**Background**

We supply drive modules to builders of automated guided vehicles, who bolt them under their own chassis. They ask for a horizontal steerable drive wheel: one low unit that carries, drives, steers and parks a heavy vehicle. It must arrive ready to bolt on and plug in. We expect to sell 200 a year.

**Goals**

- Carry 2,000 kg on the wheel, also while it turns on the spot.
- Traction power 3 kW and steering power 750 W, both at 48 V from the vehicle's drivers.
- Travel at 0.55 m/s or more, and pull 3.5 kN at the floor for 45 minutes.
- Hold 4.5 kN at the floor with the power off.
- Steer at least 120° each way from straight ahead, at 70°/s or more.
- Let the vehicle find straight ahead after power-up, and never let a control fault wind up the cables.
- Let a mechanic change a worn tyre with gears and motor closed.
- Works cost of about €3,500.

**Constraints**

- Floor to chassis face: 350 mm at most.
- Everything under the chassis turns within 280 mm of the steering axis.
- Ground clearance: at least 30 mm on a new tyre.
- Mass: 70 kg at most.
- The chassis offers a flat land 250 mm across and twelve M10 screws from above on a 228 mm circle. The cables enter the vehicle through a 190 mm opening inside that circle and end in plugs.
- The vehicle also supplies 24 V. Drivers, fuses and the stop circuit belong to it.
- Dusty indoor concrete floors.

The designer's answer:

**What two tonnes and three kilowatts ask for**

The wheel carries 2,000 × 9.81 = 19.6 kN. A 3 kW motor at 2,000 rpm gives 14.3 N m. On a 250 mm wheel with 90% efficiency, a pull of 3.5 kN needs a ratio of at least 34, and 0.55 m/s allows at most 47. I take 40:1. That gives 0.65 m/s and 515 N m, or 4.1 kN at the floor.

At twice the rated current the wheel gives 1,030 N m, or 8.2 kN. This push acts 295 mm below the steering bearing's balls and tilts the bearing with 2.4 kN m.

Turning on the spot scrubs the tread: 0.7 × 19.6 kN × 60 mm / 4 = 206 N m.

**Gears inside the wheel, motor and brake on either side**

The reduction could sit beside the wheel. But the second stage and the wall behind it take 43 mm along the axle. The motor leads already turn back about 250 mm from the steering axis, so they would reach 293 mm and break the 280 limit. The second stage therefore goes inside the hub.

The motor stands on one side. A thin shaft runs through the gears to the brake on the other, where it uses room that is otherwise empty.

**A frame that opens at the front**

A cast fork would be stiff, but it needs a pattern and still has to be machined. As one piece it would also trap the tyre between its legs. At 200 a year and €3,500, plates milled from stock 6061-T6 serve better.

Two side plates, 25 thick and 80 apart, are joined by two spacer blocks and a 10 mm top plate. Each side plate takes 9.8 kN. The axle's seat in the front plate is the smaller, 130 across and 10.5 deep between its chamfers, so it sees 9,810 / (130 × 10.5) = 7 MPa.

Eight M10 screws on a 148 mm circle hold the frame to the slewing ring. Four stand 73 mm ahead of or behind the axis and four 52 mm. Under peak push the worst is pulled with 2,270 × 73 / (4 × (73² + 52²)) − 19.6 / 8 = 2.7 kN. Its 17 mm of thread in the aluminium strips only at about 0.7 × π × 10 × 17 × 207 MPa = 77 kN, so even under preload the screw would fail first.

**An open slewing ring**

A central kingpin would block the way for the cables. One row of 40 balls of 12 mm, on a 190 mm circle in four-point contact, leaves a 100 mm bore. Weight, tilt and push load the worst ball with 19.6 / (40 × 0.707) + 4 × 2.43 / (0.19 × 40 × 0.707) + 2 × 8.2 / (40 × 0.707) = 3.1 kN, so the raceways in 42CrMo4 are induction-hardened and ground.

The outer ring bolts to the chassis and carries 87 teeth of module 3, a stock hob size.

**Steering drive under the plate's corner**

A 25-tooth pinion and a bought 64:1 reducer give 222.7:1. At 3,000 rpm that is 81°/s, and 2.4 N m becomes 480 N m, over twice the scrub.

| At the pinion | Rated | Peak | Reducer allows |
|---|---|---|---|
| Torque, N m | 138 | 276 | 150 / 300 |
| Radial force, kN | 3.9 | 7.8 | 4.5 / 9 |

These torques assume 90% efficiency. Without losses they would be 154 and 307 N m, so the driver's current limit must keep them within the reducer's. The teeth's middle stands 9 mm beyond the middle of the reducer's shaft, so the radial rating is still to be confirmed there. The servo hangs below the reducer, 1.8 mm clear of the traction motor's fins.

Three inductive sensors see one low screw head under the ring: one for straight ahead, two for the ends at about 141°. If the controller ignores them, a steel post in a track meets the track's end at 156° through a polyurethane buffer. At 960 N m the post takes 960 / 0.110 = 8.7 kN, or 87 MPa in its two 8 mm dowels.

**Two stages in one axle**

The first stage has a sun of 12 teeth in a fixed ring of 84, which gives 8:1. In the second, a sun of 15 drives a ring of 75 through planets on fixed pins, which gives 5:1. The second sun and the first carrier float together on their planets, which helps to share the load.

At peak each second planet passes 1,030 / (3 × 0.075) = 4.6 kN at each mesh, so its pin carries 9.2 kN. The pins are 20 thick and held at both ends. Even with the load at mid-span, bending is 9,200 × 24.6 / 4 / 785 = 72 MPa.

The fixed carrier holds one end of the pins and the motor spigot the other. Three posts with M10 screws make the two into one axle. Two 71824 AC bearings, back to back with load centres 107 apart, carry the wheel, and a shim sets their preload.

Planets, suns and pins are case-hardened 16MnCr5; the ring gears are 42CrMo4. Lip seals close the hub, and 0.2 l of oil reaches both stages through six ways.

**Motor and brake**

A bought frameless motor, 125 across with a 70 mm stack, needs an air-gap shear of 14.3 / (2π × 0.0418² × 0.070), about 19 kPa. It is rated for 60 minutes. Its finned aluminium housing has no fan; how hot the winding gets in 45 minutes is still to be worked out. Its rotor runs in a 6005 and a 6004.

A spring-applied brake of 16 N m on the fast shaft holds 640 N m at the wheel. A brake at the wheel itself would need 40 times the torque.

**Tyre and rim**

Polyurethane is cast on a rim turned from C45 tube. Five grooves key it sideways, and knurling between them takes the torque. The rim has its own eight screws on the brake side, so it leaves the hub without opening it.

**Cables up through the middle**

The brake lead climbs a ramp in the front plate, the motor leads one in the rear plate. A stainless guard keeps them off the tyre, and a slit rubber diaphragm holds them together in the bore. The free length above it is meant to take the steering twist, so the vehicle builder must leave room for a loop, whose length and life are not yet worked out.

**Making 200 a year**

Plates are milled and drilled from stock. Round pieces are turned, with bearing seats bored in one chucking or ground. External teeth are hobbed, which needs run-out beside them; internal teeth are shaped, which needs an open bore or, in the rotor shaft's blind socket, 4 mm of depth beyond the teeth. Guard, diaphragm, buffers and shim are cut by laser.

**Assembly and tyre change**

The hub is built on the fixed carrier. The spigot follows with the rear plate, then the first stage, rim, blocks, front plate, motor and brake. The guard, the top plate with its steering drive, and the slewing ring come next; the diaphragm and the steering pinion go on last.

For a new tyre, the mechanic jacks the vehicle up and takes off the home sensor, the brake and its housing, two ring screws through the chassis opening, the front plate and the rim screws. The top plate is dowelled to the rear plate only, so the front plate draws straight off. The tyre then passes 1.3 mm under the guard's front skirt.

**Check against the brief**

| Target | Verdict |
|---|---|
| 2,000 kg | Tyre to be tested: 19,620 / (250 × 51) = 1.5 MPa of projected area, between the tread's rounded edges, is high for polyurethane; its maker must confirm it at 0.65 m/s, or the tread must be wider |
| 3 kW, 750 W, 48 V | Met by the motors' ratings, for 60 minutes at a time |
| 0.55 m/s | Met: 0.65 |
| 3.5 kN for 45 minutes | 4.1 kN on a 60-minute rating; temperature to be tested |
| Hold 4.5 kN | Met with whole gears: 640 / 0.125 = 5.1 kN; missed if a gear breaks |
| 120° each way, 70°/s | Met: 140°, 81°/s |
| Turning on the spot | 480 N m against 206 calculated; to be tested |
| Straight ahead; no wind-up | Home sensor, limits and hard stop are there; the stop is to be tested at full steering speed |
| Tyre change | Met, but the brake, the front plate and two ring screws come off |
| Height 350 | Met: 315.5 |
| Radius 280 | Met: about 250, over the motor leads |
| Clearance 30 | Met: 39, under the side plates |
| 70 kg | Estimated at 60; to be weighed |
| Chassis and cables | Met: twelve M10 threads on 228, plugs on all leads |
| Dust | To be tested: hub and slewing ring are sealed, but the steering teeth lie open |
| €3,500 | Not costed; all parts must be priced before release. Stock plate and the stock hob serve it |

Three more weak spots remain, and all are open. The brake acts through the gears, so a broken gear loses it, and the vehicle could roll into someone. Before I release the drive wheel for a vehicle, its builder must settle a spring-applied brake on another wheel that holds 4.5 kN at the floor by itself. Still to be worked out are which wheel bears enough weight to grip, and the brake's torque, which is 4.5 kN times that wheel's radius. The model doesn't have that brake yet; it still has only the one on the fast shaft. The steering has no brake and holds its angle only under power; the builder must say whether the wheel may swing when power fails. If not, the steering motor needs a holding brake. The traction motor cannot run at 3 kW without end, so the builder must also state the rest between runs.

design.py (build123d, millimetres) builds the pieces and their assembly, and ends with product, the parts list, where each made piece names the folder of its shop programs. Its other words: bodies: what moves as one, the first standing still; joins: how the copies of a body hold; joints: a tree, each at 0 in the pose drawn; couples: gears, screws, belts and cables; cables: drawn only; order: each copy with the way it comes from, and how far; show: about six seconds of the product at work; stands: false if it is held, hung or bolted down; mounted: what a wall, door or bench holds; planet: wheels on a carrier; part_of: the larger machine; carries: the load of its use; yearly: how many are made in a year; spec: the ratings, loads, sizes and flows of such a product; drives: what moves each axis; tools: tool points with their payload; unit: two parts of one bought reducer or screw. Part 1 of 3:

FILE: design.py
"""Horizontal steerable drive wheel for a guided vehicle: 2,000 kg, 3 kW traction at 40:1, 750 W steering at 223:1."""

from functools import cache
from math import acos, atan2, cos, degrees, hypot, pi, radians, sin, sqrt, tan
from typing import NamedTuple

from build123d import *


class Gear(NamedTuple):
    """Involute spur teeth of 20 degrees, the first on +X. An internal gear is given by the shape of its gaps."""

    module: float
    teeth: int
    shift: float = 0
    thinned: float = 0.06
    addendum: float = 1
    dedendum: float = 1.25

    @property
    def pitch(self):
        return self.module * self.teeth / 2

    @property
    def tip(self):
        return self.pitch + self.module * (self.addendum + self.shift)

    @property
    def root(self):
        return self.pitch - self.module * (self.dedendum - self.shift)


class Round(float):
    """The radius of a section's inside corner, where a plain number would be a chamfer."""


def polar(radius, angle):
    return radius * cos(radians(angle)), radius * sin(radians(angle))


def circle(radius, count, start=0):
    return [polar(radius, start + 360 * k / count) for k in range(count)]


# ---- Sizes. Radii end in _R. On the axle, stations run outward from the wheel's middle plane and +X is up.
PITCH = {3: 0.5, 4: 0.7, 5: 0.8, 6: 1, 8: 1.25, 10: 1.5}
CLEARANCE = {3: 3.4, 4: 4.5, 5: 5.5, 6: 6.6, 8: 9, 10: 11}
CAP_HEAD = {3: (5.5, 2.5), 4: (7, 3), 5: (8.5, 4), 6: (10, 5), 8: (13, 6), 10: (16, 8)}  # ISO 4762: head, key
SINK_D = {6: 13.5, 8: 18}  # ISO 10642
COUNTERBORE_D, COUNTERBORE_DEPTH = 17.5, 11  # ISO 4762 M10
LOW_HEAD = 5  # DIN 7984 M8
SLIDE, SLIP, WIDE_SLIP = 0.01, 0.02, 0.06  # radial clearance, off the shaft unless that is bought: a sliding seat, a pilot, a pilot over 120 across
K5, SNUG, CUP, PRESS, SHRINK = 0.005, 0.006, 0.01, 0.015, 0.045  # interference on the radius: the 6001's bore, a small ball bearing, a drawn cup (N6), a pressed seat, a shrunk one
DOWEL_PLAY = 0.03  # a solid dowel is pressed into one piece, and the other piece's hole is reamed so much over size
LEAD_IN, ROOT, RELIEF_W, GLUE_GAP = 0.5, Round(0.5), 1, 0.5

# Wheel
WHEEL_R, RIM_R, RIM_HALF = 125, 103, 36
TREAD_HALF, TREAD_EDGE, TYRE_HALF = 30, 6, RIM_HALF - 0.5  # the mould shuts on the rim's edges
RIM_GROOVES, RIM_GROOVE_W, RIM_GROOVE_DEPTH = range(-26, 23, 12), 4, 1.5  # key the tyre sideways; the lands between are knurled for its torque
HUB_R, HUB_HALF, COVER_FLANGE, COVER_END, COVER_BOSS_R, RIM_FLANGE = 95, 12.1, 23, 38, 80, 30
HUB_BOLT_R, HUB_BOLT_ANGLE, HUB_DOWEL_D, HUB_DOWEL_L, RIM_DOWEL_HOLE_D, HEAD_NOTCH_D = 87, 11.25, 8, 50, 8.2, 15
# Face to face, one cover's plain holes meet the other's threads: the rear cover's take the hub screws, the front cover's the rim screws
HUB_BOLTS, COVER_TAPS, HUB_DOWELS = circle(HUB_BOLT_R, 8, HUB_BOLT_ANGLE), circle(HUB_BOLT_R, 8, -HUB_BOLT_ANGLE), circle(HUB_BOLT_R, 2)
CORD, GROOVE_W, GROOVE_DEPTH, HUB_ORING_R, MOTOR_ORING_R = 2, 2.7, 1.5, 79.5, 66
JOURNAL_R, WHEEL_BEARING_R, WHEEL_BEARING_AT, WHEEL_BEARING_END = 60, 75, 14, 30  # 71824 AC back to back, load centres 107 apart
RUN_OUT_W, RUN_OUT_DEPTH = 2, 0.4
SEAL_LAND_R, COVER_LIP_R, SHIM_T, SHIM_RADII = 65, 71, 0.5, (60.3, 64.5)

# Frame
DECK, DECK_T, DECK_R, TONGUE, TONGUE_CORNER_R, DECK_EDGE = 275, 10, 145, 172, 40, 1
TONGUE_HOLES, TONGUE_HOLE_D = [(141, -70), (141, -86)], 10
TONGUE_TAPS = [(114, -80)]
SIDE_IN, SIDE_OUT, SIDE_HALF, SIDE_FLAT, SIDE_EDGE = 40, 65, 98, 86, 1.5
SIDE_TOP, SIDE_MID = DECK - DECK_T - WHEEL_R, (SIDE_IN + SIDE_OUT) / 2
RAMP_W, RAMP_FOOT, RAMP_ANGLE = 42, 104, 30
CLIP_TAPS, CLIP_DEPTH = [(110.5, -42), (110.5, 42)], 10
BLOCK_H, BLOCK_INNER, BLOCK_SCREW_X, BLOCK_THREAD = 22, 55, (71, 90), 12
BLOCK_TAP_Y, BLOCK_TAP_DROP, BLOCK_TAP_DEPTH = 17, 15, 6
BLOCK_HOLES = [(SIDE_TOP - BLOCK_H / 2, side * x) for side in (-1, 1) for x in BLOCK_SCREW_X]
BLOCK_ENDS = [Location(Plane((x, side * SIDE_IN, -BLOCK_H / 2), z_dir=(0, side, 0))) for x in BLOCK_SCREW_X for side in (-1, 1)]
BLOCK_FRONT = [Location(Plane((SIDE_HALF, side * BLOCK_TAP_Y, -BLOCK_TAP_DROP), z_dir=(1, 0, 0))) for side in (-1, 1)]
BLOCK_DOWEL_D, BLOCK_DOWEL_DEPTH, BLOCK_DOWEL_AT = 6, 9, [(61, 17), (80.5, 11)]  # from the middle, under the top
BLOCK_DOWELS = [(SIDE_TOP - drop, side * x) for side in (-1, 1) for x, drop in BLOCK_DOWEL_AT]
BLOCK_DOWEL_ENDS = [Location(Plane((x, side * SIDE_IN, -drop), z_dir=(0, side, 0))) for x, drop in BLOCK_DOWEL_AT for side in (-1, 1)]
DECK_SCREW_AT, DECK_THREAD, DECK_DOWEL_X, DOWEL_D, DOWEL_DEPTH = (87, 8), 13, 32, 8, 12
DECK_SCREWS = [(a * DECK_SCREW_AT[0], b * DECK_SCREW_AT[1]) for a in (-1, 1) for b in (-1, 1)]
DECK_DOWELS = [(a * DECK_DOWEL_X, SIDE_MID) for a in (-1, 1)]  # in the rear plate only, so that the front plate draws off for a change of tyre
WEEP_D, WEEP_AT = 6, 57  # leads what passes the shaft seal out under the front plate, ahead of the brake

# Guard between the tyre and the harness, on a ledge of each spacer block
GUARD_T, GUARD_BEND_R, GUARD_HALF, GUARD_FLAT, GUARD_TAB = 1.5, 1.5, 54, 28.5, 24
GUARD_SKIRTS = [(1, 12, 45), (-1, 9.5, 10)]  # side, length, angle; the front one stays above the tread, so that the tyre draws off under it
LEDGE_X, LEDGE_DROP, GUARD_SCREW_AT = 66, 12, (60, 16)
GUARD_SCREWS = [(a * GUARD_SCREW_AT[0], b * GUARD_SCREW_AT[1]) for a in (1, -1) for b in (-1, 1)]

# Slewing ring; heights from the top plate's upper face
SLEW = Gear(3, 87, -0.5, 0.08)
SLEW_FOOT, SLEW_TEETH_TOP, SLEW_TOP, SLEW_LAND_R, TOOTH_EDGE = 4.5, 37.5, 40.5, 125, 1.5
CHASSIS_R, CHASSIS_THREAD = 114, 15
CHASSIS_HOLES = circle(CHASSIS_R, 12, 15)
RACE_R, RACE_Z, RACE_GAP, BALL_D, BALLS = 95, 20, 1, 12, 40
ARCH_R, ARCH_OFFSET = 6.25, 0.16  # gothic arch, four-point contact
REBATE_R, REBATE_LOW, REBATE_HIGH, RING_SEAL_H = 98.5, 10, 35, 3
SEAL_GROOVE_R, SEAL_GROOVE_W = 100, 2  # holds each seal's foot while old grease is pressed out under its lip
RECESS_R, RECESS_Z = 123, 6.5  # keeps the ring three sensing ranges above the sensors
INNER_BORE_R, INNER_TOP, INNER_PILOT_R, INNER_PILOT_H = 50, 39, 55, 3
DIAPHRAGM_AT, DIAPHRAGM_T, DIAPHRAGM_LEDGE_R, BUNDLE_AT, BUNDLE_R, SLIT_W = 8, 10, 47, (-18, 8), 12, 1  # grips the harness in the bore
RING_BOLT_R, RING_THREAD, BLOCK_BOLT_ANGLE, SIDE_BOLT_ANGLE = 74, 20, 10, 45
RING_BOLTS = [polar(RING_BOLT_R, turn + side * a) for turn in (0, 180) for side in (-1, 1) for a in (BLOCK_BOLT_ANGLE, SIDE_BOLT_ANGLE)]
RING_DOWELS = circle(RING_BOLT_R, 2, 90)
FILLER_ANGLE, FILLER_D, FILLER_END, FILLER_RELIEF, FILLER_PIN_R, FILLER_PIN_D = 112.5, 14, 92, 0.4, 62, 6
NIPPLE_ANGLE, NIPPLE_R, NIPPLE_THREAD, NIPPLE_WELL_D, NIPPLE_WELL, GREASE_WAY_D = 67.5, 72, 7, 16, 12, 3
NIPPLE_SEAT = (*polar(NIPPLE_R, NIPPLE_ANGLE), INNER_TOP - NIPPLE_WELL)

# Steering drive, under the far corner of the tongue
PINION, STEER_REDUCTION, STEER_ANGLE = Gear(3, 25, 0.5, 0.08), 64, 41
# The pinion's teeth are crowned by 0.02, which keeps the load off their ends when the tongue twists
STEER_AT = polar(SLEW.pitch + PINION.pitch, STEER_ANGLE)
REDUCER_R, REDUCER_PILOT_R, PILOT_H, REDUCER_BOLT_R, REDUCER_SHAFT_R = 45, 30, 3, 38, 11  # 90 mm planetary frame
REDUCER_TAPS, REDUCER_THREAD, FAR_CORNER_R = circle(REDUCER_BOLT_R, 4, 45), 18, 30  # M8: friction holds 365 N m against a peak of 276
REDUCER_COLLAR, REDUCER_TIP, REDUCER_SPLIT, REDUCER_FLANGE, REDUCER_FOOT = -6, 30, -30, -95, -120
REDUCER_BOLTS = [(STEER_AT[0] + x, STEER_AT[1] + y) for x, y in REDUCER_TAPS]
STEER_FRAME, SERVO_PILOT_R, SERVO_BOLTS, SERVO_SHAFT_R, SERVO_FLANGE_T, SERVO_L = 80, 35, circle(45, 4, 45), 9.5, 8, 107  # 80 mm servo frame
PINION_HUB_R, PINION_HOLE_R, PINION_SEAT, PINION_WELL_R, PINION_WASHER_T = 20, 22, 30.5, 16, 6
SERVO_TIP, SERVO_KEY, SERVO_KEY_AT, SERVO_OUTLETS = 35, (6, 6, 22, 3.5), 21, [(-12, -54), (12, -80)]
SERVO_ROTOR_R, SERVO_ROTOR, REDUCER_BEARING = 20, (-70, -20), (-80, -70)
PINION_KEY, PINION_THREAD = (6, 6, 32, 3.5), 19  # DIN 6885: width, height, length, depth in the shaft; DIN 332 centre M8
STEER_RANGE, LIMIT_ANGLE, STOP_ANGLE, HOME_ANGLE = 140, 144, 156, 235  # a sensor sees the trip screw's head 3.2 degrees before its middle
SENSOR_R, SENSOR_D, SENSOR_L, SENSOR_FACE, TRIP_THREAD = 116, 12, 45, 0.5, 14
TRIP_AT = polar(SENSOR_R, HOME_ANGLE)
SENSORS = [polar(SENSOR_R, HOME_ANGLE + a) for a in (0, -LIMIT_ANGLE, LIMIT_ANGLE)]

# Hard stop, 15 degrees past the limits: the post of a steel block runs in a track under the slewing gear, and a buffer meets the track's end
TRACK_R, TRACK_W, TRACK_Z, STOP_W, STOP_FOOT, STOP_TOP = 110, 15, 12.5, 14, 6, 12
STOP_POST, STOP_DOWEL_ANGLE, BUFFER_W, BUFFER_T = 10, 9, 13, 5
STOP_REACH = 11  # degrees from the block's middle to the centre of a buffer's nose
STOP_DOWELS = [polar(TRACK_R, side * STOP_DOWEL_ANGLE) for side in (-1, 1)]
STOP_SCREW_AT, STOP_DOWELS_AT = polar(TRACK_R, HOME_ANGLE + 180), [polar(TRACK_R, HOME_ANGLE + 180 + side * STOP_DOWEL_ANGLE) for side in (-1, 1)]

# Hub gearing, 8 x 5 = 40:1
SUN_1, PLANET_1, RING_1 = Gear(1.25, 12, 0.35), Gear(1.25, 36, -0.35), Gear(1.25, 84, -0.35, -0.06, 1.25, 0.8)
SUN_2, PLANET_2, RING_2 = Gear(2, 15, 0.25), Gear(2, 30, -0.25), Gear(2, 75, -0.25, -0.08, 1.25, 0.8)
SUN_SPLINE = SUN_2._replace(thinned=0, addendum=0.25, dedendum=0.65)  # the sun's own teeth, topped, as the first carrier's spline
SOCKET = SUN_1._replace(thinned=-0.06, addendum=0.35, dedendum=0.55)  # the rotor shaft's spline, which takes the first sun's topped teeth
PLANET_ANGLES = (0, 120, 240)
PINS_1, PINS_2 = circle(SUN_1.pitch + PLANET_1.pitch, 3), circle(SUN_2.pitch + PLANET_2.pitch, 3)
THRUST_T, PIN_1_D, PIN_2_D, PIN_2_L, PIN_2_DEPTH, PIN_HEAD_R, PIN_HEAD_T = 1, 12, 20, 50, 14, 9, 2
NEEDLE_1_R, NEEDLE_2_R, NEEDLE_2_W, PLANET_1_W, PLANET_2_W, END_PLAY = 9, 13, 20, 12, 22, 0.1  # HK1212, HK2020; least axial gap beside a turning part
WEB_AT, STAGE_1_AT, STAGE_1_END, WEB_R, SUN_BORE_R = 32, 42, 56.2, 42, 7.75  # the second sun floats on its planets, clear of the shaft
RING_1_R, RING_1_PIN_D, RING_1_PIN_DEPTH, RING_1_PIN_ANGLES = 60, 5, 3, (60, 180, 300)
RING_1_PIN_AT, SHAFT_WASHER_AT = 49, STAGE_1_AT - THRUST_T
SHAFT_R, SEAL_TRACK_R, SEAL_LEAD, SHAFT_SHOULDER_R = 6, 7.48, 2.5, 6.75  # the seal's lip passes keyseat and groove untouched, and rides up a cone
NECK_R, NECK_AT, SUN_1_AT, SUN_1_END, SPLINE_R, SPLINE_END = 6.25, 30, 42.5, 56, 8.25, 73  # the first carrier floats 0.7

# Fixed carrier and motor spigot
CARRIER_FACE = 12.3  # leaves the second planets 0.6 of end play
CARRIER_END, CARRIER_BORE_R, CARRIER_SEAL_R, SHAFT_SEAL_W, SUN_WASHER_R = 52, 8.5, 13, 7, 14
CARRIER_BOLTS, CARRIER_THREAD = circle(42, 6, 30), 19
POST_RADII, PLANET_ROOM_R, POST_BOLTS, POST_THREAD, POST_HEAD_AT = (21, 59), 33, circle(42, 3, 60), 20, 20.5  # three posts tie both halves into one axle
SPIGOT_SEAT_R, SPIGOT_END, SPIGOT_MOUTH_R, SPIGOT_RECESS_R, SPIGOT_BORE_R, FLANGE_R = 66, 77, 61, 51, 19, 85
MOTOR_BOLT_ANGLES = range(45, 360, 90)
SPIGOT_BOLTS, SPIGOT_DOWEL, SPIGOT_HEAD_D, SPIGOT_HEAD_AT, MOTOR_BOLTS = circle(76, 8, 22.5), polar(76, 90), 14, 68.8, [polar(77, a) for a in MOTOR_BOLT_ANGLES]
# Oil bath: 0.2 l of synthetic gear oil ISO VG 220, filled until it spills from the fill hole, 14 under the axle; the ways level both stages
PORT_D, PORT_PITCH, PORT_THREAD, PORT_AT, BREATHER_ANGLE, DRAIN_ANGLE, FILL_ANGLE = 8, 1, 10, 70.5, 0, 180, 260
PORTS, OIL_WAYS, OIL_WAY_D = (BREATHER_ANGLE, DRAIN_ANGLE, FILL_ANGLE), circle(47, 6, 30), 6

# Traction motor, for 60 minutes at 3 kW (S2): 19 kPa of air-gap shear, about 200 W of loss
MOTOR_R, MOTOR_FLANGE_END, MOTOR_FLOOR, MOTOR_END, MOTOR_NOSE, MOTOR_NOSE_R, NOSE_BORE_R = 70, 131, 82, 166, 60, 29, 15
FINS, FIN_GAP, RIBS, RIB_DEPTH = range(85, 118, 8), 5, range(134, 143, 8), 3
MOTOR_HEAD_AT, FIN_NOTCH_W, FIN_NOTCH_R = FINS[0], 18, MOTOR_R + 0.2  # the fins are notched, so that the screws bear on the solid flange
STATOR_R, STATOR_BORE_R, STACK_AT, STACK_END, END_TURNS, WINDING_R = 62.5, 42.5, 92, 162, 8, 56
ROTOR_R, ROTOR_SEAT_R, ROTOR_COLLAR_R, ROTOR_KEY = 41.8, 15, 18, (8, 7, 32, 4)
DRIVE_JOURNAL_R, DRIVE_BEARING_R, MOTOR_SEAL_R = 12.5, 23.5, 20  # 6005
MOTOR_JOURNAL_R, MOTOR_SHOULDER_R, MOTOR_BEARING_R, MOTOR_BEARING_W = 10, 13, 21, 12  # 6004
FRONT_BEARING_AT, MOTOR_SEAL_AT = MOTOR_FLOOR - MOTOR_BEARING_W, 62
SOCKET_AT, SOCKET_END, SOCKET_FLOOR, SOCKET_LEAD, SHAFT_TAIL_R, SHAFT_TAIL = 58.5, 74, 78, 1.5, 4, 207
SHIELD_FLANGE, SHIELD_R, SHIELD_CUP_R = 170, 62, 58.5
SHIELD_AT, SHIELD_END, SHIELD_BOSS, SHIELD_BOSS_R, WAVE_T = 178, 186, 193, 36, 2  # leaves 8 behind the end turns for the leads and their joints
TAIL_AT, STATOR_PIN_AT, STATOR_PIN_ANGLE, STATOR_PIN_D, STATOR_PIN_DEPTH = 191, 154, 180, 4, 3
THERMISTOR_R, THERMISTOR_HOLE_D, THERMISTOR_AT, THERMISTOR_ANGLE, TERMINAL_AT = 23.5, 2, 166, 160, 203
SHIELD_BOLTS, SHIELD_THREAD, GLANDS, GLAND_D = circle((STATOR_R + MOTOR_R) / 2, 6, 30), 10, [polar(49.5, a) for a in (-30, 5, 40)], 16
ENCODER_AT, ENCODER_END, ENCODER_R, ENCODER_BOLTS = 197, 211, 21, circle(16, 2)
ENCODER_HUB_R, SET_SCREW_ANGLE, SET_SCREW_AT = 8, 270, 202
CAP_BORE_R, CAP_WALL, CAP_FLANGE_T, CAP_END, CAP_BOLTS, CAP_THREAD = 26, 3, 4, 216, circle(32.5, 3), 7
GROMMET_ANGLE, GROMMET_AT, GROMMET_W, GROMMET_LIP = 90, 205, 10, 1.5  # in a slot that is open to the joint face: the cover slides over the fitted cable

# Brake housing and brake, 16 N m
HOUSING_R, HOUSING_END, HOUSING_PILOT_R, HOUSING_PILOT = 59, 92, 20, 60
HOUSING_LINE, HOUSING_LINE_W, HOUSING_LINE_DEPTH = 81, 1.1, 0.5
HOUSING_BORE_R, END_BEARING_R, END_BEARING_AT, END_BEARING_END, BRAKE_PILOT_R = 11, 14, 80, 88, 20  # 6001
BRAKE_R, BRAKE_FLANGE_R, BRAKE_FACE, BRAKE_BOSS_R, BRAKE_BOSS_H, BRAKE_BORE_R = 55.5, 58.5, 121.5, 31, 0.8, 18
DISC_AT, ARMATURE_AT, MAGNET_AT, AIR_GAP, DISC_R, COIL_RADII, COIL_END = 96, 100, 105, 0.3, 44, (28, 43), 117
BRAKE_BOLTS, BRAKE_THREAD, BRAKE_HEAD_AT, BRAKE_SPRINGS = circle(50.5, 3, 2), 12, 117.5, circle(23, 4, 45)
BRAKE_RELIEFS = [(-36, 49, 30), (90, 49.5, 10), (157, 50, 30)]  # direction, distance, where it ends to the left
BRAKE_LEAD_ANGLE, BRAKE_LEAD_AT = 37, 110
SPLINE, SPLINE_TOP, HUB_BOSS_R = Gear(1.5, 19, 0, 0.06, 0.6, 0.8), 103, 11
HUB_END, HUB_KEY, SHAFT_NOSE, CLIP_R, CLIP_T = 115, (4, 4, 25, 2.5), 119, 4.5, 1.1  # 85 MPa on the key at 16 N m
CLIP_GROOVE, HUB_AT = 1.15, END_BEARING_END + END_PLAY  # DIN 6799 9
HUB_KEY_AT, ROTOR_KEY_AT = (END_BEARING_END + HUB_END) / 2, (STACK_AT + STACK_END) / 2

# Harness: the corners that each cable rounds, from its motor or sensor up a ramp, over the guard, through the diaphragm and over the ring to the plug;
PHASE_D, ENCODER_CABLE_D, SERVO_CABLE_D, BRAKE_CABLE_D, SENSOR_CABLE_D, CORE_D = 7, 6, 8, 6, 2.4, 1.5
PHASE_LOOP = 236
P_CLIP_R, P_CLIP_T, P_CLIP_W, P_CLIP_REACH, BORE_EDGE = 10.5, 2, 15, 20, 1.5  # DIN 3016
P_CLIP_AT = (6, 80, DECK - DECK_T - P_CLIP_T - P_CLIP_R)
P_CLIP_TAP = (P_CLIP_AT[0] - P_CLIP_REACH, P_CLIP_AT[1])


def in_clip(radius, angle):
    """Three corners that lead a cable straight through its place in the harness clip."""
    (x, y, z), (across, up) = P_CLIP_AT, polar(radius, angle)
    return [(x + across, y + along, z + up) for along in (19, 0, -24)]


PHASE_WAYS = [
    [(-27, 244, 229), (-28, 164, 250), (-17, 118, 253), *in_clip(7, 171), (-19, 33, 260), (-25, 13, 275), (-26, 11, 303), (-50, -9, 320),
     (-90, -24, 337), (-158, -20, 317), (-177, -14, 268), (-175, -14, 222), (-175, -14, 174), (-180, -7, 130), (-173, 0, 96)],
    [(8, 245, 227), (15, 179, 251), (14, 128, 251), *in_clip(7, 234), (-8, 32, 257), (-16, 9, 272), (-28, 3, 302), (-50, -22, 327), (-102, -32, 335),
     (-152, -28, 316), (-173, -24, 270), (-172, -21, 222), (-172, -21, 174), (-169, -27, 146), (-164, -29, 123), (-163, -31, 108)],
    [(31, 245, 222), (27, 179, 246), (20, 128, 243), *in_clip(7, 297), (1, 35, 257), (-11, 3, 268), (-13, 0, 315), (-86, 8, 328), (-119, -17, 324),
     (-148, -14, 314), (-165, -15, 265), (-168, -15, 222), (-167, -14, 174), (-160, -3, 140), (-148, 0, 106), (-146, 0, 91)],
]
ENCODER_WAYS = [
    [(61, 204, 129), (87, 199, 162), (57, 167, 226), (25, 129, 248), *in_clip(7.5, 355), (8, 32, 259), (-9, 7, 277), (-13, 9, 310), (-50, 12, 330),
     (-96, 4, 334), (-150, -4, 316), (-164, -8, 265), (-168, -2, 202), (-170, 0, 160)],
    [(123, 162, 199), (64, 151, 245), (25, 126, 256), *in_clip(7.5, 43), (2, 37, 262), (-12, 13, 275), (-11, 15, 308), (-50, 31, 326), (-92, 33, 330),
     (-138, 31, 315), (-152, 25, 267), (-162, 27, 200), (-160, 30, 140)],
]
SERVO_WAY = [(101, 160, 203), (53, 154, 245), (16, 127, 256), *in_clip(6.5, 103), (-6, 39, 262), (-18, 17, 275), (-19, 12, 305), (-50, 22, 329),
             (-94, 21, 330), (-147, 17, 314), (-159, 12, 258), (-165, 14, 200), (-166, 16, 150)]
BRAKE_WAY = [(-45, -110, 188), (-47, -112, 219), (-15, -79, 248), (-19, -7, 264), (-18, 7, 310), (-55, 12, 320), (-91, 11, 324), (-128, 5, 327),
             (-156, 1, 288), (-159, -1, 240), (-160, -2, 225)]
BRAKE_TAIL = [(-160, -2, 219), (-157, -3, 213), (-155, -3, 205)]
SENSOR_WAYS = [
    [(-54, -86, 216), (-32, -75, 225), (-7, -57, 254), (-24, 1, 261), (-28, 6, 298), (-57, 18, 322), (-98, 16, 327), (-131, 11, 319), (-154, 7, 273),
     (-177, -3, 248), (-178, -4, 228)],
    [(-17, 117, 215), (-27, 113, 233), *in_clip(9.3, 202), (-15, 31, 255), (-21, 7, 267), (-29, 7, 296), (-57, 26, 326), (-98, 29, 332),
     (-136, 22, 314), (-156, 18, 268), (-162, 22, 215)],
    [(105, 54, 210), (87, 87, 213), (40, 115, 234), *in_clip(9.3, 328), (10, 33, 254), (-8, 3, 273), (-8, 6, 314), (-48, 41, 327), (-96, 44, 329),
     (-132, 39, 315), (-153, 31, 266), (-156, 36, 205)],
]
POWER_PLUG_W, POWER_PLUG_L, POWER_PLUG_NOSE = 16, 48, 16  # single-pole 75 A housing
PHASE_TIE_AT, PHASE_TIE_R, BRAKE_TIE_AT, TIE_W = (-171.5, -16.5, 198), 7.7, (-157.5, 0, 264), 2.5

# ---- Sections of the turned pieces: (radius, station, chamfer or Round), outside first, from the low end
SLEWING_GEAR = [(RECESS_R, SLEW_FOOT, LEAD_IN), (SLEW.tip, SLEW_FOOT, TOOTH_EDGE), (SLEW.tip, SLEW_TEETH_TOP, TOOTH_EDGE),
                (SLEW_LAND_R, SLEW_TEETH_TOP, ROOT), (SLEW_LAND_R, SLEW_TOP, LEAD_IN), (REBATE_R, SLEW_TOP, LEAD_IN), (REBATE_R, REBATE_HIGH),
                (RACE_R + RACE_GAP, REBATE_HIGH, LEAD_IN), (RACE_R + RACE_GAP, REBATE_LOW, LEAD_IN), (REBATE_R, REBATE_LOW),
                (REBATE_R, RECESS_Z, LEAD_IN), (RECESS_R, RECESS_Z, ROOT)]
INNER_RING = [(DIAPHRAGM_LEDGE_R, -INNER_PILOT_H, 2), (INNER_PILOT_R - SLIP, -INNER_PILOT_H, LEAD_IN), (INNER_PILOT_R - SLIP, 0, ROOT),
              (RACE_R - RACE_GAP, 0, 1), (RACE_R - RACE_GAP, INNER_TOP, 1), (INNER_BORE_R, INNER_TOP, 3),
              (INNER_BORE_R, DIAPHRAGM_AT, ROOT), (DIAPHRAGM_LEDGE_R, DIAPHRAGM_AT, LEAD_IN)]
FILLER_PLUG = [(0, INNER_BORE_R), (FILLER_D / 2 - SLIP, INNER_BORE_R, LEAD_IN), (FILLER_D / 2 - SLIP, FILLER_END, 0.3), (0, FILLER_END)]
RIM = [(HUB_R, -RIM_HALF, 1), (RIM_R, -RIM_HALF), (RIM_R, RIM_HALF), (HUB_R, RIM_HALF, LEAD_IN), (HUB_R, RIM_FLANGE),
       (COVER_BOSS_R + 0.5, RIM_FLANGE, LEAD_IN), (COVER_BOSS_R + 0.5, COVER_FLANGE, LEAD_IN), (HUB_R, COVER_FLANGE)]
HUB_COVER = [(COVER_LIP_R, HUB_HALF), (HUB_R - WIDE_SLIP, HUB_HALF, LEAD_IN), (HUB_R - WIDE_SLIP, COVER_FLANGE, 1), (COVER_BOSS_R, COVER_FLANGE),
             (COVER_BOSS_R, COVER_END, LEAD_IN), (WHEEL_BEARING_R - PRESS, COVER_END, 1), (WHEEL_BEARING_R - PRESS, WHEEL_BEARING_AT), (COVER_LIP_R, WHEEL_BEARING_AT)]
OUTPUT_RING_GEAR = [(RING_2.root, -HUB_HALF, LEAD_IN), (HUB_R - SLIP, -HUB_HALF, LEAD_IN), (HUB_R - SLIP, HUB_HALF, LEAD_IN), (RING_2.root, HUB_HALF, LEAD_IN)]
FIRST_RING_GEAR = [(RING_1.root, STAGE_1_AT, LEAD_IN), (RING_1_R + SHRINK, STAGE_1_AT, 1), (RING_1_R + SHRINK, STAGE_1_END, LEAD_IN), (RING_1.root, STAGE_1_END, LEAD_IN)]
FIRST_PLANET = [(NEEDLE_1_R - CUP, 0, LEAD_IN), (PLANET_1.tip, 0, LEAD_IN), (PLANET_1.tip, PLANET_1_W, LEAD_IN), (NEEDLE_1_R - CUP, PLANET_1_W, LEAD_IN)]
SECOND_PLANET = [(NEEDLE_2_R - CUP, 0, LEAD_IN), (PLANET_2.tip, 0, LEAD_IN), (PLANET_2.tip, PLANET_2_W, LEAD_IN), (NEEDLE_2_R - CUP, PLANET_2_W, LEAD_IN)]
PLANET_PIN = [(0, WEB_AT), (PIN_1_D / 2, WEB_AT, LEAD_IN), (PIN_1_D / 2, STAGE_1_END), (PIN_HEAD_R, STAGE_1_END),
              (PIN_HEAD_R, STAGE_1_END + PIN_HEAD_T, LEAD_IN), (0, STAGE_1_END + PIN_HEAD_T)]
SECOND_PLANET_PIN = [(0, 0), (PIN_2_D / 2, 0, 1), (PIN_2_D / 2, PIN_2_L, 1), (0, PIN_2_L)]
SECOND_SUN = [(SUN_BORE_R, -HUB_HALF, LEAD_IN), (SUN_2.tip, -HUB_HALF, 1), (SUN_2.tip, WEB_AT - 1.5), (SUN_SPLINE.tip + 2 * PRESS, WEB_AT),
              (SUN_SPLINE.tip + 2 * PRESS, SHAFT_WASHER_AT, LEAD_IN), (SUN_BORE_R, SHAFT_WASHER_AT, LEAD_IN)]
FIRST_CARRIER = [(SUN_SPLINE.root, WEB_AT, 1), (WEB_R, WEB_AT, LEAD_IN), (WEB_R, STAGE_1_AT, LEAD_IN), (SUN_SPLINE.root, STAGE_1_AT, LEAD_IN)]
FIXED_CARRIER = [(POST_RADII[0], -CARRIER_FACE, LEAD_IN), (POST_RADII[1], -CARRIER_FACE, 1), (POST_RADII[1], CARRIER_FACE),
                 (JOURNAL_R - SLIDE, CARRIER_FACE + 1), (JOURNAL_R - SLIDE, WHEEL_BEARING_END),
                 (SEAL_LAND_R - WIDE_SLIP, WHEEL_BEARING_END, LEAD_IN), (SEAL_LAND_R - WIDE_SLIP, CARRIER_END, 1), (CARRIER_SEAL_R, CARRIER_END, LEAD_IN),
                 (CARRIER_SEAL_R, CARRIER_END - SHAFT_SEAL_W), (CARRIER_BORE_R, CARRIER_END - SHAFT_SEAL_W), (CARRIER_BORE_R, CARRIER_FACE + THRUST_T),
                 (SUN_WASHER_R + 0.2, CARRIER_FACE + THRUST_T), (SUN_WASHER_R + 0.2, CARRIER_FACE), (POST_RADII[0], CARRIER_FACE)]
MOTOR_SPIGOT = [(SPIGOT_BORE_R, CARRIER_FACE, LEAD_IN), (JOURNAL_R - SLIDE, CARRIER_FACE, 1), (JOURNAL_R - SLIDE, WHEEL_BEARING_END + SHIM_T),
                (SEAL_LAND_R - WIDE_SLIP, WHEEL_BEARING_END + SHIM_T, LEAD_IN), (SEAL_LAND_R - WIDE_SLIP, SIDE_IN), (SPIGOT_SEAT_R - WIDE_SLIP, SIDE_IN, LEAD_IN),
                (SPIGOT_SEAT_R - WIDE_SLIP, SIDE_OUT), (FLANGE_R, SIDE_OUT, LEAD_IN), (FLANGE_R, SPIGOT_END, LEAD_IN), (SPIGOT_MOUTH_R, SPIGOT_END, LEAD_IN),
                (SPIGOT_MOUTH_R, STAGE_1_END + 1), (RING_1_R, STAGE_1_END + 1, LEAD_IN), (RING_1_R, STAGE_1_AT), (SPIGOT_RECESS_R, STAGE_1_AT, LEAD_IN),
                (SPIGOT_RECESS_R, WEB_AT - 1), (SPIGOT_BORE_R, WEB_AT - 1, 1)]
SUN_SHAFT = [(0, -SHAFT_NOSE), (SHAFT_R - SNUG, -SHAFT_NOSE, LEAD_IN), (SHAFT_R - SNUG, -END_BEARING_END - 0.5), (SHAFT_R + K5, -END_BEARING_END),
             (SHAFT_R + K5, -END_BEARING_AT), (SHAFT_SHOULDER_R, -END_BEARING_AT), (SEAL_TRACK_R, SEAL_LEAD - END_BEARING_AT), (SEAL_TRACK_R, NECK_AT),
             (NECK_R, NECK_AT), (NECK_R, SUN_1_AT), (SUN_1.tip, SUN_1_AT, LEAD_IN), (SUN_1.tip, SUN_1_END), (SPLINE_R, SUN_1_END + 1),
             (SPLINE_R, SPLINE_END, 1), (0, SPLINE_END)]
ROTOR_SHAFT = [(SOCKET.root, SOCKET_AT, SOCKET_LEAD), (DRIVE_JOURNAL_R + SNUG, SOCKET_AT, 1), (DRIVE_JOURNAL_R + SNUG, MOTOR_FLOOR),
               (ROTOR_SEAT_R, MOTOR_FLOOR), (ROTOR_SEAT_R, STACK_AT - 5, ROOT), (ROTOR_COLLAR_R, STACK_AT - 5, LEAD_IN), (ROTOR_COLLAR_R, STACK_AT, LEAD_IN),
               (ROTOR_SEAT_R + PRESS, STACK_AT), (ROTOR_SEAT_R + PRESS, STACK_END, 1), (MOTOR_SHOULDER_R, STACK_END, ROOT), (MOTOR_SHOULDER_R, SHIELD_AT),
               (MOTOR_JOURNAL_R + SNUG, SHIELD_AT), (MOTOR_JOURNAL_R + SNUG, TAIL_AT, 1), (SHAFT_TAIL_R - SLIP, TAIL_AT),
               (SHAFT_TAIL_R - SLIP, SHAFT_TAIL, LEAD_IN), (0, SHAFT_TAIL), (0, SOCKET_FLOOR), (SOCKET.root, SOCKET_FLOOR)]
PIN_RELIEFS, CARRIER_RELIEFS = [(PIN_1_D / 2, STAGE_1_END - RELIEF_W / 2)], [(JOURNAL_R, WHEEL_BEARING_END - RELIEF_W / 2)]
SPIGOT_RELIEFS = [(JOURNAL_R, WHEEL_BEARING_END + SHIM_T - RELIEF_W / 2), (SEAL_LAND_R, SIDE_IN - RELIEF_W / 2)]
SUN_RELIEFS = [(SHAFT_R, -END_BEARING_AT - RELIEF_W / 2), (NECK_R, NECK_AT + RELIEF_W / 2), (NECK_R, SUN_1_AT - RELIEF_W / 2)]
FRONT_RELIEFS = [(DRIVE_JOURNAL_R, MOTOR_FLOOR - RELIEF_W / 2)]
REAR_RELIEFS = [(radius, at + RELIEF_W / 2) for radius, at in ((SHAFT_TAIL_R, TAIL_AT), (MOTOR_JOURNAL_R, SHIELD_AT), (ROTOR_SEAT_R, STACK_AT))]
MOTOR_HOUSING = [(NOSE_BORE_R, MOTOR_NOSE), (MOTOR_NOSE_R, MOTOR_NOSE, 1), (MOTOR_NOSE_R, SPIGOT_END - PILOT_H),
                 (SPIGOT_MOUTH_R - WIDE_SLIP, SPIGOT_END - PILOT_H, LEAD_IN), (SPIGOT_MOUTH_R - WIDE_SLIP, SPIGOT_END), (FLANGE_R, SPIGOT_END, LEAD_IN),
                 (FLANGE_R, MOTOR_FLANGE_END, LEAD_IN), (MOTOR_R, MOTOR_FLANGE_END), (MOTOR_R, MOTOR_END, LEAD_IN), (STATOR_R, MOTOR_END, LEAD_IN),
                 (STATOR_R, STACK_AT), (WINDING_R + 2, STACK_AT), (WINDING_R + 2, MOTOR_FLOOR), (DRIVE_BEARING_R - SNUG, MOTOR_FLOOR, LEAD_IN),
                 (DRIVE_BEARING_R - SNUG, FRONT_BEARING_AT), (MOTOR_SEAL_R, FRONT_BEARING_AT, LEAD_IN), (MOTOR_SEAL_R, MOTOR_SEAL_AT), (NOSE_BORE_R, MOTOR_SEAL_AT)]
END_SHIELD = [(SHIELD_CUP_R, MOTOR_END - PILOT_H, LEAD_IN), (STATOR_R - SLIP, MOTOR_END - PILOT_H, LEAD_IN), (STATOR_R - SLIP, MOTOR_END),
              (MOTOR_R, MOTOR_END, LEAD_IN), (MOTOR_R, SHIELD_FLANGE, LEAD_IN), (SHIELD_R, SHIELD_FLANGE), (SHIELD_R, SHIELD_END, 1),
              (SHIELD_BOSS_R, SHIELD_END), (SHIELD_BOSS_R, SHIELD_BOSS, LEAD_IN), (CAP_BORE_R - 0.1, SHIELD_BOSS),
              (CAP_BORE_R - 0.1, ENCODER_AT, LEAD_IN), (MOTOR_JOURNAL_R + 2, ENCODER_AT),
              (MOTOR_JOURNAL_R + 2, SHIELD_AT + MOTOR_BEARING_W + WAVE_T), (MOTOR_BEARING_R + SLIDE, SHIELD_AT + MOTOR_BEARING_W + WAVE_T),
              (MOTOR_BEARING_R + SLIDE, SHIELD_AT, LEAD_IN), (SHIELD_CUP_R, SHIELD_AT)]
ENCODER_COVER = [(CAP_BORE_R, SHIELD_BOSS, LEAD_IN), (SHIELD_BOSS_R, SHIELD_BOSS, LEAD_IN), (SHIELD_BOSS_R, SHIELD_BOSS + CAP_FLANGE_T, LEAD_IN),
                 (CAP_BORE_R + CAP_WALL, SHIELD_BOSS + CAP_FLANGE_T), (CAP_BORE_R + CAP_WALL, CAP_END, 1.5), (0, CAP_END), (0, CAP_END - CAP_WALL),
                 (CAP_BORE_R, CAP_END - CAP_WALL)]
BRAKE_HOUSING = [(HOUSING_BORE_R, HOUSING_PILOT, LEAD_IN), (HOUSING_PILOT_R - SLIP, HOUSING_PILOT, LEAD_IN), (HOUSING_PILOT_R - SLIP, SIDE_OUT),
                 (HOUSING_R, SIDE_OUT, LEAD_IN), (HOUSING_R, HOUSING_END, LEAD_IN), (BRAKE_PILOT_R, HOUSING_END, LEAD_IN), (BRAKE_PILOT_R, END_BEARING_END),
                 (END_BEARING_R - SNUG, END_BEARING_END, LEAD_IN), (END_BEARING_R - SNUG, END_BEARING_AT), (HOUSING_BORE_R, END_BEARING_AT)]
STEERING_PINION = [(REDUCER_SHAFT_R - PRESS, REDUCER_COLLAR, LEAD_IN), (PINION_HUB_R, REDUCER_COLLAR, LEAD_IN), (PINION_HUB_R, SLEW_FOOT, ROOT),
                   (PINION.tip, SLEW_FOOT, TOOTH_EDGE), (PINION.tip, SLEW_TEETH_TOP, TOOTH_EDGE), (PINION_WELL_R, SLEW_TEETH_TOP, LEAD_IN),
                   (PINION_WELL_R, PINION_SEAT, ROOT), (REDUCER_SHAFT_R - PRESS, PINION_SEAT, LEAD_IN)]
PINION_WASHER = [(CLEARANCE[8] / 2, 0), (PINION_WELL_R - 0.5, 0, 1), (PINION_WELL_R - 0.5, PINION_WASHER_T, LEAD_IN),
                 (CLEARANCE[8] / 2, PINION_WASHER_T, (SINK_D[8] - CLEARANCE[8]) / 2)]


# ---- Sketches and features that several pieces share
def chamfered(points):
    """The corners of a section, with each chamfer as two."""
    corners = []
    for k, (r, z, *size) in enumerate(points):
        if not size:
            corners.append((r, z))
            continue
        for other in (points[k - 1], points[(k + 1) % len(points)]):
            share = size[0] / hypot(other[0] - r, other[1] - z)
            corners.append((r + (other[0] - r) * share, z + (other[1] - z) * share))
    return corners


def is_round(point):
    return isinstance(point[-1], Round)


def section(points):
    with BuildSketch(Plane.XZ) as sketch:
        with BuildLine():
            Polyline(chamfered([point[:2] if is_round(point) else point for point in points]), close=True)
        make_face()
        for r, z, radius in filter(is_round, points):
            fillet(sketch.vertices().sort_by_distance((r, z, 0))[0], radius)
    return sketch.sketch


def band(inner, outer, low, high, edge=0):
    broken = (edge,) if edge else ()
    return section([(inner, low), (outer, low, *broken), (outer, high, *broken), (inner, high)])


def reliefs(places):
    """Round-bottomed undercuts beside shoulders, each given by the radius that it undercuts and the station of its middle."""
    with BuildSketch(Plane.XZ) as sketch:
        with Locations([(radius + RELIEF_W, middle) for radius, middle in places]):
            SlotOverall(3 * RELIEF_W, RELIEF_W)
    return sketch.sketch


def flank(gear):
    """One flank from root to tip, as (radius, degrees from the tooth's middle)."""
    press = radians(20)
    base = gear.pitch * cos(press)
    start = max(gear.root, base)
    width = gear.module * (pi / 2 + 2 * gear.shift * tan(press)) - gear.thinned
    points = []
    for share in (0, 0.12, 0.35, 0.65, 1):
        radius = start + (gear.tip - start) * share
        roll = acos(min(base / radius, 1))
        points.append((radius, degrees(width / gear.pitch / 2 + tan(press) - press - tan(roll) + roll)))
    return points


@cache
def toothed(gear, station, turn=0):
    side, step = flank(gear), 360 / gear.teeth
    foot = side[0][1]
    with BuildSketch(Plane.XY.offset(station)) as sketch:
        with BuildLine():
            for angle in (turn + step * k for k in range(gear.teeth)):
                up, down = [polar(r, angle - a) for r, a in side], [polar(r, angle + a) for r, a in side[::-1]]
                Spline(up)
                ThreePointArc(up[-1], polar(gear.tip, angle), down[0])
                Spline(down)
                ThreePointArc(polar(gear.root, angle + foot), polar(gear.root, angle + step / 2), polar(gear.root, angle + step - foot))
                if gear.root < side[0][0]:
                    Line(polar(gear.root, angle - foot), up[0])
                    Line(down[-1], polar(gear.root, angle + foot))
        make_face()
    return sketch.sketch


def cut_teeth(gear, low, high):
    """Cuts the gaps of an external gear into its blank."""
    past = gear._replace(addendum=gear.addendum + 0.1)
    with BuildSketch(Plane.XY.offset(low)) as gaps:
        Circle(gear.tip + gear.module)
        add(toothed(past, 0), mode=Mode.SUBTRACT)
    extrude(gaps.sketch, amount=high - low, dir=(0, 0, 1), mode=Mode.SUBTRACT)


def cut_inner_teeth(gear, low, high, first=0.5):
    """Cuts the gaps of an internal gear into its bore, the first of them so many pitches from +X."""
    extrude(toothed(gear._replace(dedendum=gear.dedendum + 0.1), low, first * 360 / gear.teeth), amount=high - low, dir=(0, 0, 1), mode=Mode.SUBTRACT)


def raceway():
    """The gothic arches of both rings round the balls' path."""
    with BuildSketch(Plane.XZ) as sketch:
        with Locations((RACE_R + ARCH_OFFSET, RACE_Z + ARCH_OFFSET)):
            Circle(ARCH_R)
        for dr, dz in ((1, -1), (-1, 1), (-1, -1)):
            with Locations((RACE_R + dr * ARCH_OFFSET, RACE_Z + dz * ARCH_OFFSET)):
                Circle(ARCH_R, mode=Mode.INTERSECT)
    return sketch.sketch


def on(station, points, facing=1):
    """Places on a face square to Z, which looks along +Z or -Z."""
    return [Location((x, y, station), (0 if facing > 0 else 180, 0, 0)) for x, y in points]


def radial(radius, angle, station):
    """A place on a round face, looking outward."""
    return Location(Plane((*polar(radius, angle), station), x_dir=(*polar(1, angle + 90), 0), z_dir=(*polar(1, angle), 0)))


def blind(d, depth, tip=140):
    """A drilled or reamed hole with the drill's point."""
    point = d / 2 / tan(radians(tip / 2))
    Cylinder(d / 2, depth, align=(Align.CENTER, Align.CENTER, Align.MAX), mode=Mode.SUBTRACT)
    with Locations((0, 0, -depth)):
        Cone(0, d / 2, point, align=(Align.CENTER, Align.CENTER, Align.MAX), mode=Mode.SUBTRACT)


def pocket(d, depth):
    Cylinder(d / 2, depth, align=(Align.CENTER, Align.CENTER, Align.MAX), mode=Mode.SUBTRACT)


def core(d):
    """The tap drill of a coarse thread."""
    return round(d - PITCH[d] + 0.001, 1)


def tapped(d, depth):
    pocket(d, depth)
    blind(core(d), depth + 2.5 * PITCH[d])


def lead_in(d, size=LEAD_IN):
    Cone(d / 2, d / 2 + size, size, align=(Align.CENTER, Align.CENTER, Align.MAX), mode=Mode.SUBTRACT)


def keyseat(key, shaft_r, station):
    """A DIN 6885 A key's outline on the floor of its seat, on the +X side of a shaft."""
    width, _, length, depth = key
    with BuildSketch(Plane((shaft_r - depth, 0, station), x_dir=(0, 0, 1), z_dir=(1, 0, 0))) as sketch:
        SlotOverall(length, width)
    return sketch.sketch


def keyway_reach(key, shaft_r):
    return shaft_r - key[3] + key[1] + 0.3


def keyway(key, shaft_r, low, high):
    """A DIN 6885 keyway through a hub, on its +X side."""
    with Locations((0, 0, low)):
        Box(keyway_reach(key, shaft_r), key[0], high - low, align=(Align.MIN, Align.CENTER, Align.MIN), mode=Mode.SUBTRACT)


def deck_outline():
    """A round end, the tongue's near corner, and its far corner round the steering drive."""
    corner = Vector(STEER_AT) + Vector(1, 1) * (TONGUE - STEER_AT[0] - FAR_CORNER_R)
    back = degrees(atan2(corner.Y, corner.X) + acos((DECK_R - FAR_CORNER_R) / corner.length))
    far = [corner + Vector(polar(FAR_CORNER_R, a)) for a in (0, back / 2, back)]
    with BuildSketch() as sketch:
        with BuildLine():
            ThreePointArc(polar(DECK_R, back), (-DECK_R, 0), (0, -DECK_R))
            FilletPolyline((0, -DECK_R), (TONGUE, -DECK_R), far[0], radius=TONGUE_CORNER_R)
            ThreePointArc(*far)
            Line(far[2], polar(DECK_R, back))
        make_face()
    return sketch.sketch


def along_track(middle, sweep, width):
    """A round-ended slot on the stop track's circle, `sweep` degrees to each side."""
    with BuildSketch() as sketch:
        SlotArc(Edge.make_three_point_arc(*(polar(TRACK_R, middle + a) for a in (-sweep, 0, sweep))), width)
    return sketch.sketch


def stop_track():
    """The groove in which the stop block's post runs; the land between its ends carries the trip screw, out of the block's reach."""
    return along_track(HOME_ANGLE + 180, STOP_ANGLE + STOP_REACH - degrees((TRACK_W - BUFFER_W) / 2 / TRACK_R), TRACK_W)


def buffer_outline():
    """From the post's face along the track to a round nose."""
    with BuildSketch() as sketch:
        add(along_track(0, STOP_REACH, BUFFER_W))
        with Locations((TRACK_R, STOP_POST)):
            Rectangle(TRACK_R, TRACK_R, align=(Align.CENTER, Align.MAX), mode=Mode.SUBTRACT)
    return sketch.sketch


def diaphragm_outline():
    """A disc with the bundle's hole, and a slit by which the finished harness is laid in."""
    with BuildSketch() as sketch:
        Circle(INNER_BORE_R - GLUE_GAP)
        with Locations(BUNDLE_AT):
            Circle(BUNDLE_R, mode=Mode.SUBTRACT)
            Rectangle(SLIT_W, INNER_BORE_R, align=(Align.CENTER, Align.MIN), mode=Mode.SUBTRACT)
    return sketch.sketch


def side_outline():
    corner = sqrt(SIDE_HALF**2 - SIDE_FLAT**2)
    with BuildSketch() as sketch:
        with BuildLine():
            Polyline((0, -SIDE_HALF), (SIDE_TOP, -SIDE_HALF), (SIDE_TOP, SIDE_HALF), (0, SIDE_HALF))
            RadiusArc((0, SIDE_HALF), (-SIDE_FLAT, corner), -SIDE_HALF)
            Line((-SIDE_FLAT, corner), (-SIDE_FLAT, -corner))
            RadiusArc((-SIDE_FLAT, -corner), (0, -SIDE_HALF), -SIDE_HALF)
        make_face()
    return sketch.sketch


def top_edge(across, station=SIDE_MID):
    """Two places on a side plate's upper edge."""
    return [Location(Plane((SIDE_TOP, side * across, station), z_dir=(1, 0, 0))) for side in (-1, 1)]


def tyre_section():
    with BuildSketch(Plane.XZ) as sketch:
        with BuildLine():
            FilletPolyline((RIM_R, -TYRE_HALF), (WHEEL_R, -TREAD_HALF), (WHEEL_R, TREAD_HALF), (RIM_R, TYRE_HALF), radius=TREAD_EDGE)
            Line((RIM_R, TYRE_HALF), (RIM_R, -TYRE_HALF))
        make_face()
    return sketch.sketch


def rim_grooves():
    with BuildSketch(Plane.XZ) as sketch:
        with Locations([(RIM_R, at) for at in RIM_GROOVES]):
            Rectangle(RIM_GROOVE_DEPTH, RIM_GROOVE_W, align=(Align.MAX, Align.MIN))
    return sketch.sketch

def grommet_slot(width, reach):
    """The encoder cable's slot, or a lip so wide beside it, from the cover's joint face."""
    with BuildSketch(Plane.XY.offset(SHIELD_BOSS)) as sketch:
        Rectangle(reach, width, GROMMET_ANGLE, align=(Align.MIN, Align.CENTER))
    return sketch.sketch


# ---- Slewing ring
def make_slewing_gear():
    with BuildPart() as piece:
        revolve(section(SLEWING_GEAR))
        revolve(raceway(), mode=Mode.SUBTRACT)
        for low in (REBATE_LOW - SEAL_GROOVE_W, REBATE_HIGH):
            revolve(band(RACE_R, SEAL_GROOVE_R, low, low + SEAL_GROOVE_W), mode=Mode.SUBTRACT)
        with Locations(on(SLEW_TOP, CHASSIS_HOLES)):
            tapped(10, CHASSIS_THREAD)
        with Locations(on(RECESS_Z, [TRIP_AT], -1)):
            tapped(8, TRIP_THREAD)
        extrude(stop_track(), amount=TRACK_Z, dir=(0, 0, 1), mode=Mode.SUBTRACT)
        cut_teeth(SLEW, SLEW_FOOT, SLEW_TEETH_TOP)
    return piece.part


def make_inner_ring():
    with BuildPart() as piece:
        revolve(section(INNER_RING))
        revolve(raceway(), mode=Mode.SUBTRACT)
        with Locations(on(INNER_TOP, RING_BOLTS)):
            CounterBoreHole(CLEARANCE[10] / 2, COUNTERBORE_D / 2, COUNTERBORE_DEPTH)
        with Locations(RING_DOWELS):
            Hole(DOWEL_D / 2)
        with Locations(radial(RACE_R, FILLER_ANGLE, RACE_Z)):
            pocket(FILLER_D, RACE_R - INNER_BORE_R + 2)
        with Locations(on(INNER_TOP, [polar(FILLER_PIN_R, FILLER_ANGLE)])):
            Hole(FILLER_PIN_D / 2)
        with Locations(on(INNER_TOP, [polar(NIPPLE_R, NIPPLE_ANGLE)])):
            pocket(NIPPLE_WELL_D, NIPPLE_WELL)
        with Locations(NIPPLE_SEAT):
            tapped(6, NIPPLE_THREAD)
        with Locations(radial(RACE_R, NIPPLE_ANGLE, RACE_Z)):
            pocket(GREASE_WAY_D, RACE_R - NIPPLE_R)
    return piece.part


def make_filler_plug():
    with BuildPart() as piece:
        revolve(section(FILLER_PLUG))
        with Locations((0, 0, RACE_R - FILLER_RELIEF)):
            Cylinder(BALL_D / 2, 2 * FILLER_D, rotation=(0, 90, 0), mode=Mode.SUBTRACT)
        with Locations((0, 0, FILLER_PIN_R)):
            Cylinder(FILLER_PIN_D / 2, 2 * FILLER_D, rotation=(90, 0, 0), mode=Mode.SUBTRACT)
    return piece.part


def make_diaphragm():
    with BuildPart() as piece:
        extrude(diaphragm_outline(), amount=DIAPHRAGM_T, dir=(0, 0, 1))
    return piece.part


def make_stop_block():
    with BuildPart() as piece:
        extrude(along_track(0, STOP_REACH, STOP_W), amount=STOP_TOP, dir=(0, 0, 1))
        with Locations([(TRACK_R, side * (STOP_POST + STOP_W), STOP_FOOT) for side in (-1, 1)]):
            Box(2 * STOP_W, 2 * STOP_W, STOP_TOP, align=(Align.CENTER, Align.CENTER, Align.MIN), mode=Mode.SUBTRACT)
        with Locations((TRACK_R, 0)):
            Hole(8 / 2)
        with Locations(STOP_DOWELS):
            Hole((DOWEL_D + DOWEL_PLAY) / 2)
    return piece.part


def make_stop_buffer():
    with BuildPart() as piece:
        extrude(buffer_outline(), amount=BUFFER_T, dir=(0, 0, 1))
    return piece.part


# ---- Frame
def make_top_plate():
    with BuildPart() as piece:
        extrude(deck_outline(), amount=DECK_T, dir=(0, 0, -1))
        chamfer(piece.edges().group_by(Axis.Z)[-1], DECK_EDGE)
        Hole(INNER_PILOT_R)
        lead_in(2 * INNER_PILOT_R)
        with Locations(station(-DECK_T, -1)):
            lead_in(2 * INNER_PILOT_R, BORE_EDGE)
        with Locations(STEER_AT):
            Hole(PINION_HOLE_R)
        with Locations(on(-DECK_T, [STEER_AT], -1)):
            pocket(2 * REDUCER_PILOT_R, PILOT_H + 0.5)
            lead_in(2 * REDUCER_PILOT_R)
        for places, d in ((DECK_SCREWS, 6), (REDUCER_BOLTS, 8)):
            with Locations(places):
                CounterSinkHole(CLEARANCE[d] / 2, SINK_D[d] / 2, counter_sink_angle=90)
        for places, d in ((RING_BOLTS, CLEARANCE[10]), (DECK_DOWELS, DOWEL_D + DOWEL_PLAY), (RING_DOWELS + STOP_DOWELS_AT, DOWEL_D),
                          ([STOP_SCREW_AT], CLEARANCE[8]), (SENSORS, SENSOR_D), (TONGUE_HOLES, TONGUE_HOLE_D), ([*TONGUE_TAPS, P_CLIP_TAP], 6)):
            with Locations(places):
                Hole(d / 2)
    return piece.part


@cache
def side_plate():
    """What both side plates have: outline, cable ramp, and the holes for the blocks and the top plate."""
    with BuildPart() as piece:
        extrude(side_outline().moved(Pos(0, 0, SIDE_IN)), amount=SIDE_OUT - SIDE_IN, dir=(0, 0, 1))
        chamfer(piece.edges().group_by(Axis.Z)[-1].sort_by(Axis.X)[:-1], SIDE_EDGE)
        with BuildSketch(Plane.XZ):
            rise = (SIDE_OUT - SIDE_IN) * tan(radians(RAMP_ANGLE))
            Polygon((RAMP_FOOT, SIDE_OUT), (RAMP_FOOT + rise, SIDE_IN), (SIDE_TOP, SIDE_IN), (SIDE_TOP, SIDE_OUT), align=None)
        extrude(amount=RAMP_W / 2, both=True, mode=Mode.SUBTRACT)
        with Locations(on(SIDE_OUT, BLOCK_HOLES)):
            Hole(CLEARANCE[6] / 2)
        with Locations(on(SIDE_OUT, CLIP_TAPS)):
            tapped(5, CLIP_DEPTH)
        with Locations(top_edge(*polar(RING_BOLT_R, SIDE_BOLT_ANGLE))):
            tapped(10, RING_THREAD)
        with Locations(on(SIDE_IN, BLOCK_DOWELS, -1)):
            blind(BLOCK_DOWEL_D + DOWEL_PLAY, BLOCK_DOWEL_DEPTH)
            lead_in(BLOCK_DOWEL_D + DOWEL_PLAY)
    return piece.part


def make_front_plate():
    with BuildPart() as piece:
        add(side_plate())
        with Locations(on(SIDE_IN, [(0, 0)], -1)):
            pocket(2 * SEAL_LAND_R, CARRIER_END - SIDE_IN)
            lead_in(2 * SEAL_LAND_R)
        with Locations((0, 0, SIDE_OUT)):
            Hole(HOUSING_PILOT_R)
            lead_in(2 * HOUSING_PILOT_R)
        with Locations(on(SIDE_OUT, CARRIER_BOLTS)):
            Hole(CLEARANCE[10] / 2)
        with Locations(radial(SIDE_FLAT, 180, WEEP_AT)):
            pocket(WEEP_D, SIDE_FLAT)
    return piece.part


def make_rear_plate():
    with BuildPart() as piece:
        add(side_plate())
        with Locations((0, 0, SIDE_OUT)):
            Hole(SPIGOT_SEAT_R)
            lead_in(2 * SPIGOT_SEAT_R)
        with Locations(on(SIDE_OUT, SPIGOT_BOLTS)):
            Hole(8 / 2)
        with Locations(on(SIDE_OUT, [SPIGOT_DOWEL])):
            blind(DOWEL_D, DOWEL_DEPTH)
        with Locations(top_edge(DECK_DOWEL_X)):
            blind(DOWEL_D, DOWEL_DEPTH)
    return piece.part


def make_spacer_block():
    with BuildPart() as piece:
        with Locations((BLOCK_INNER, 0, 0)):
            Box(SIDE_HALF - BLOCK_INNER, 2 * SIDE_IN, BLOCK_H, align=(Align.MIN, Align.CENTER, Align.MAX))
        with Locations([polar(RING_BOLT_R, side * BLOCK_BOLT_ANGLE) for side in (-1, 1)]):
            Hole(10 / 2)
        with Locations(BLOCK_ENDS):
            tapped(6, BLOCK_THREAD)
        with Locations(BLOCK_FRONT):
            tapped(4, BLOCK_TAP_DEPTH)
        with Locations(BLOCK_DOWEL_ENDS):
            blind(BLOCK_DOWEL_D, BLOCK_DOWEL_DEPTH)
        with Locations(DECK_SCREWS[2:]):
            tapped(6, DECK_THREAD)
        Box(2 * LEDGE_X, 2 * SIDE_IN, 2 * LEDGE_DROP, mode=Mode.SUBTRACT)
        with Locations(GUARD_SCREWS[:2]):
            Hole(4 / 2)
    return piece.part
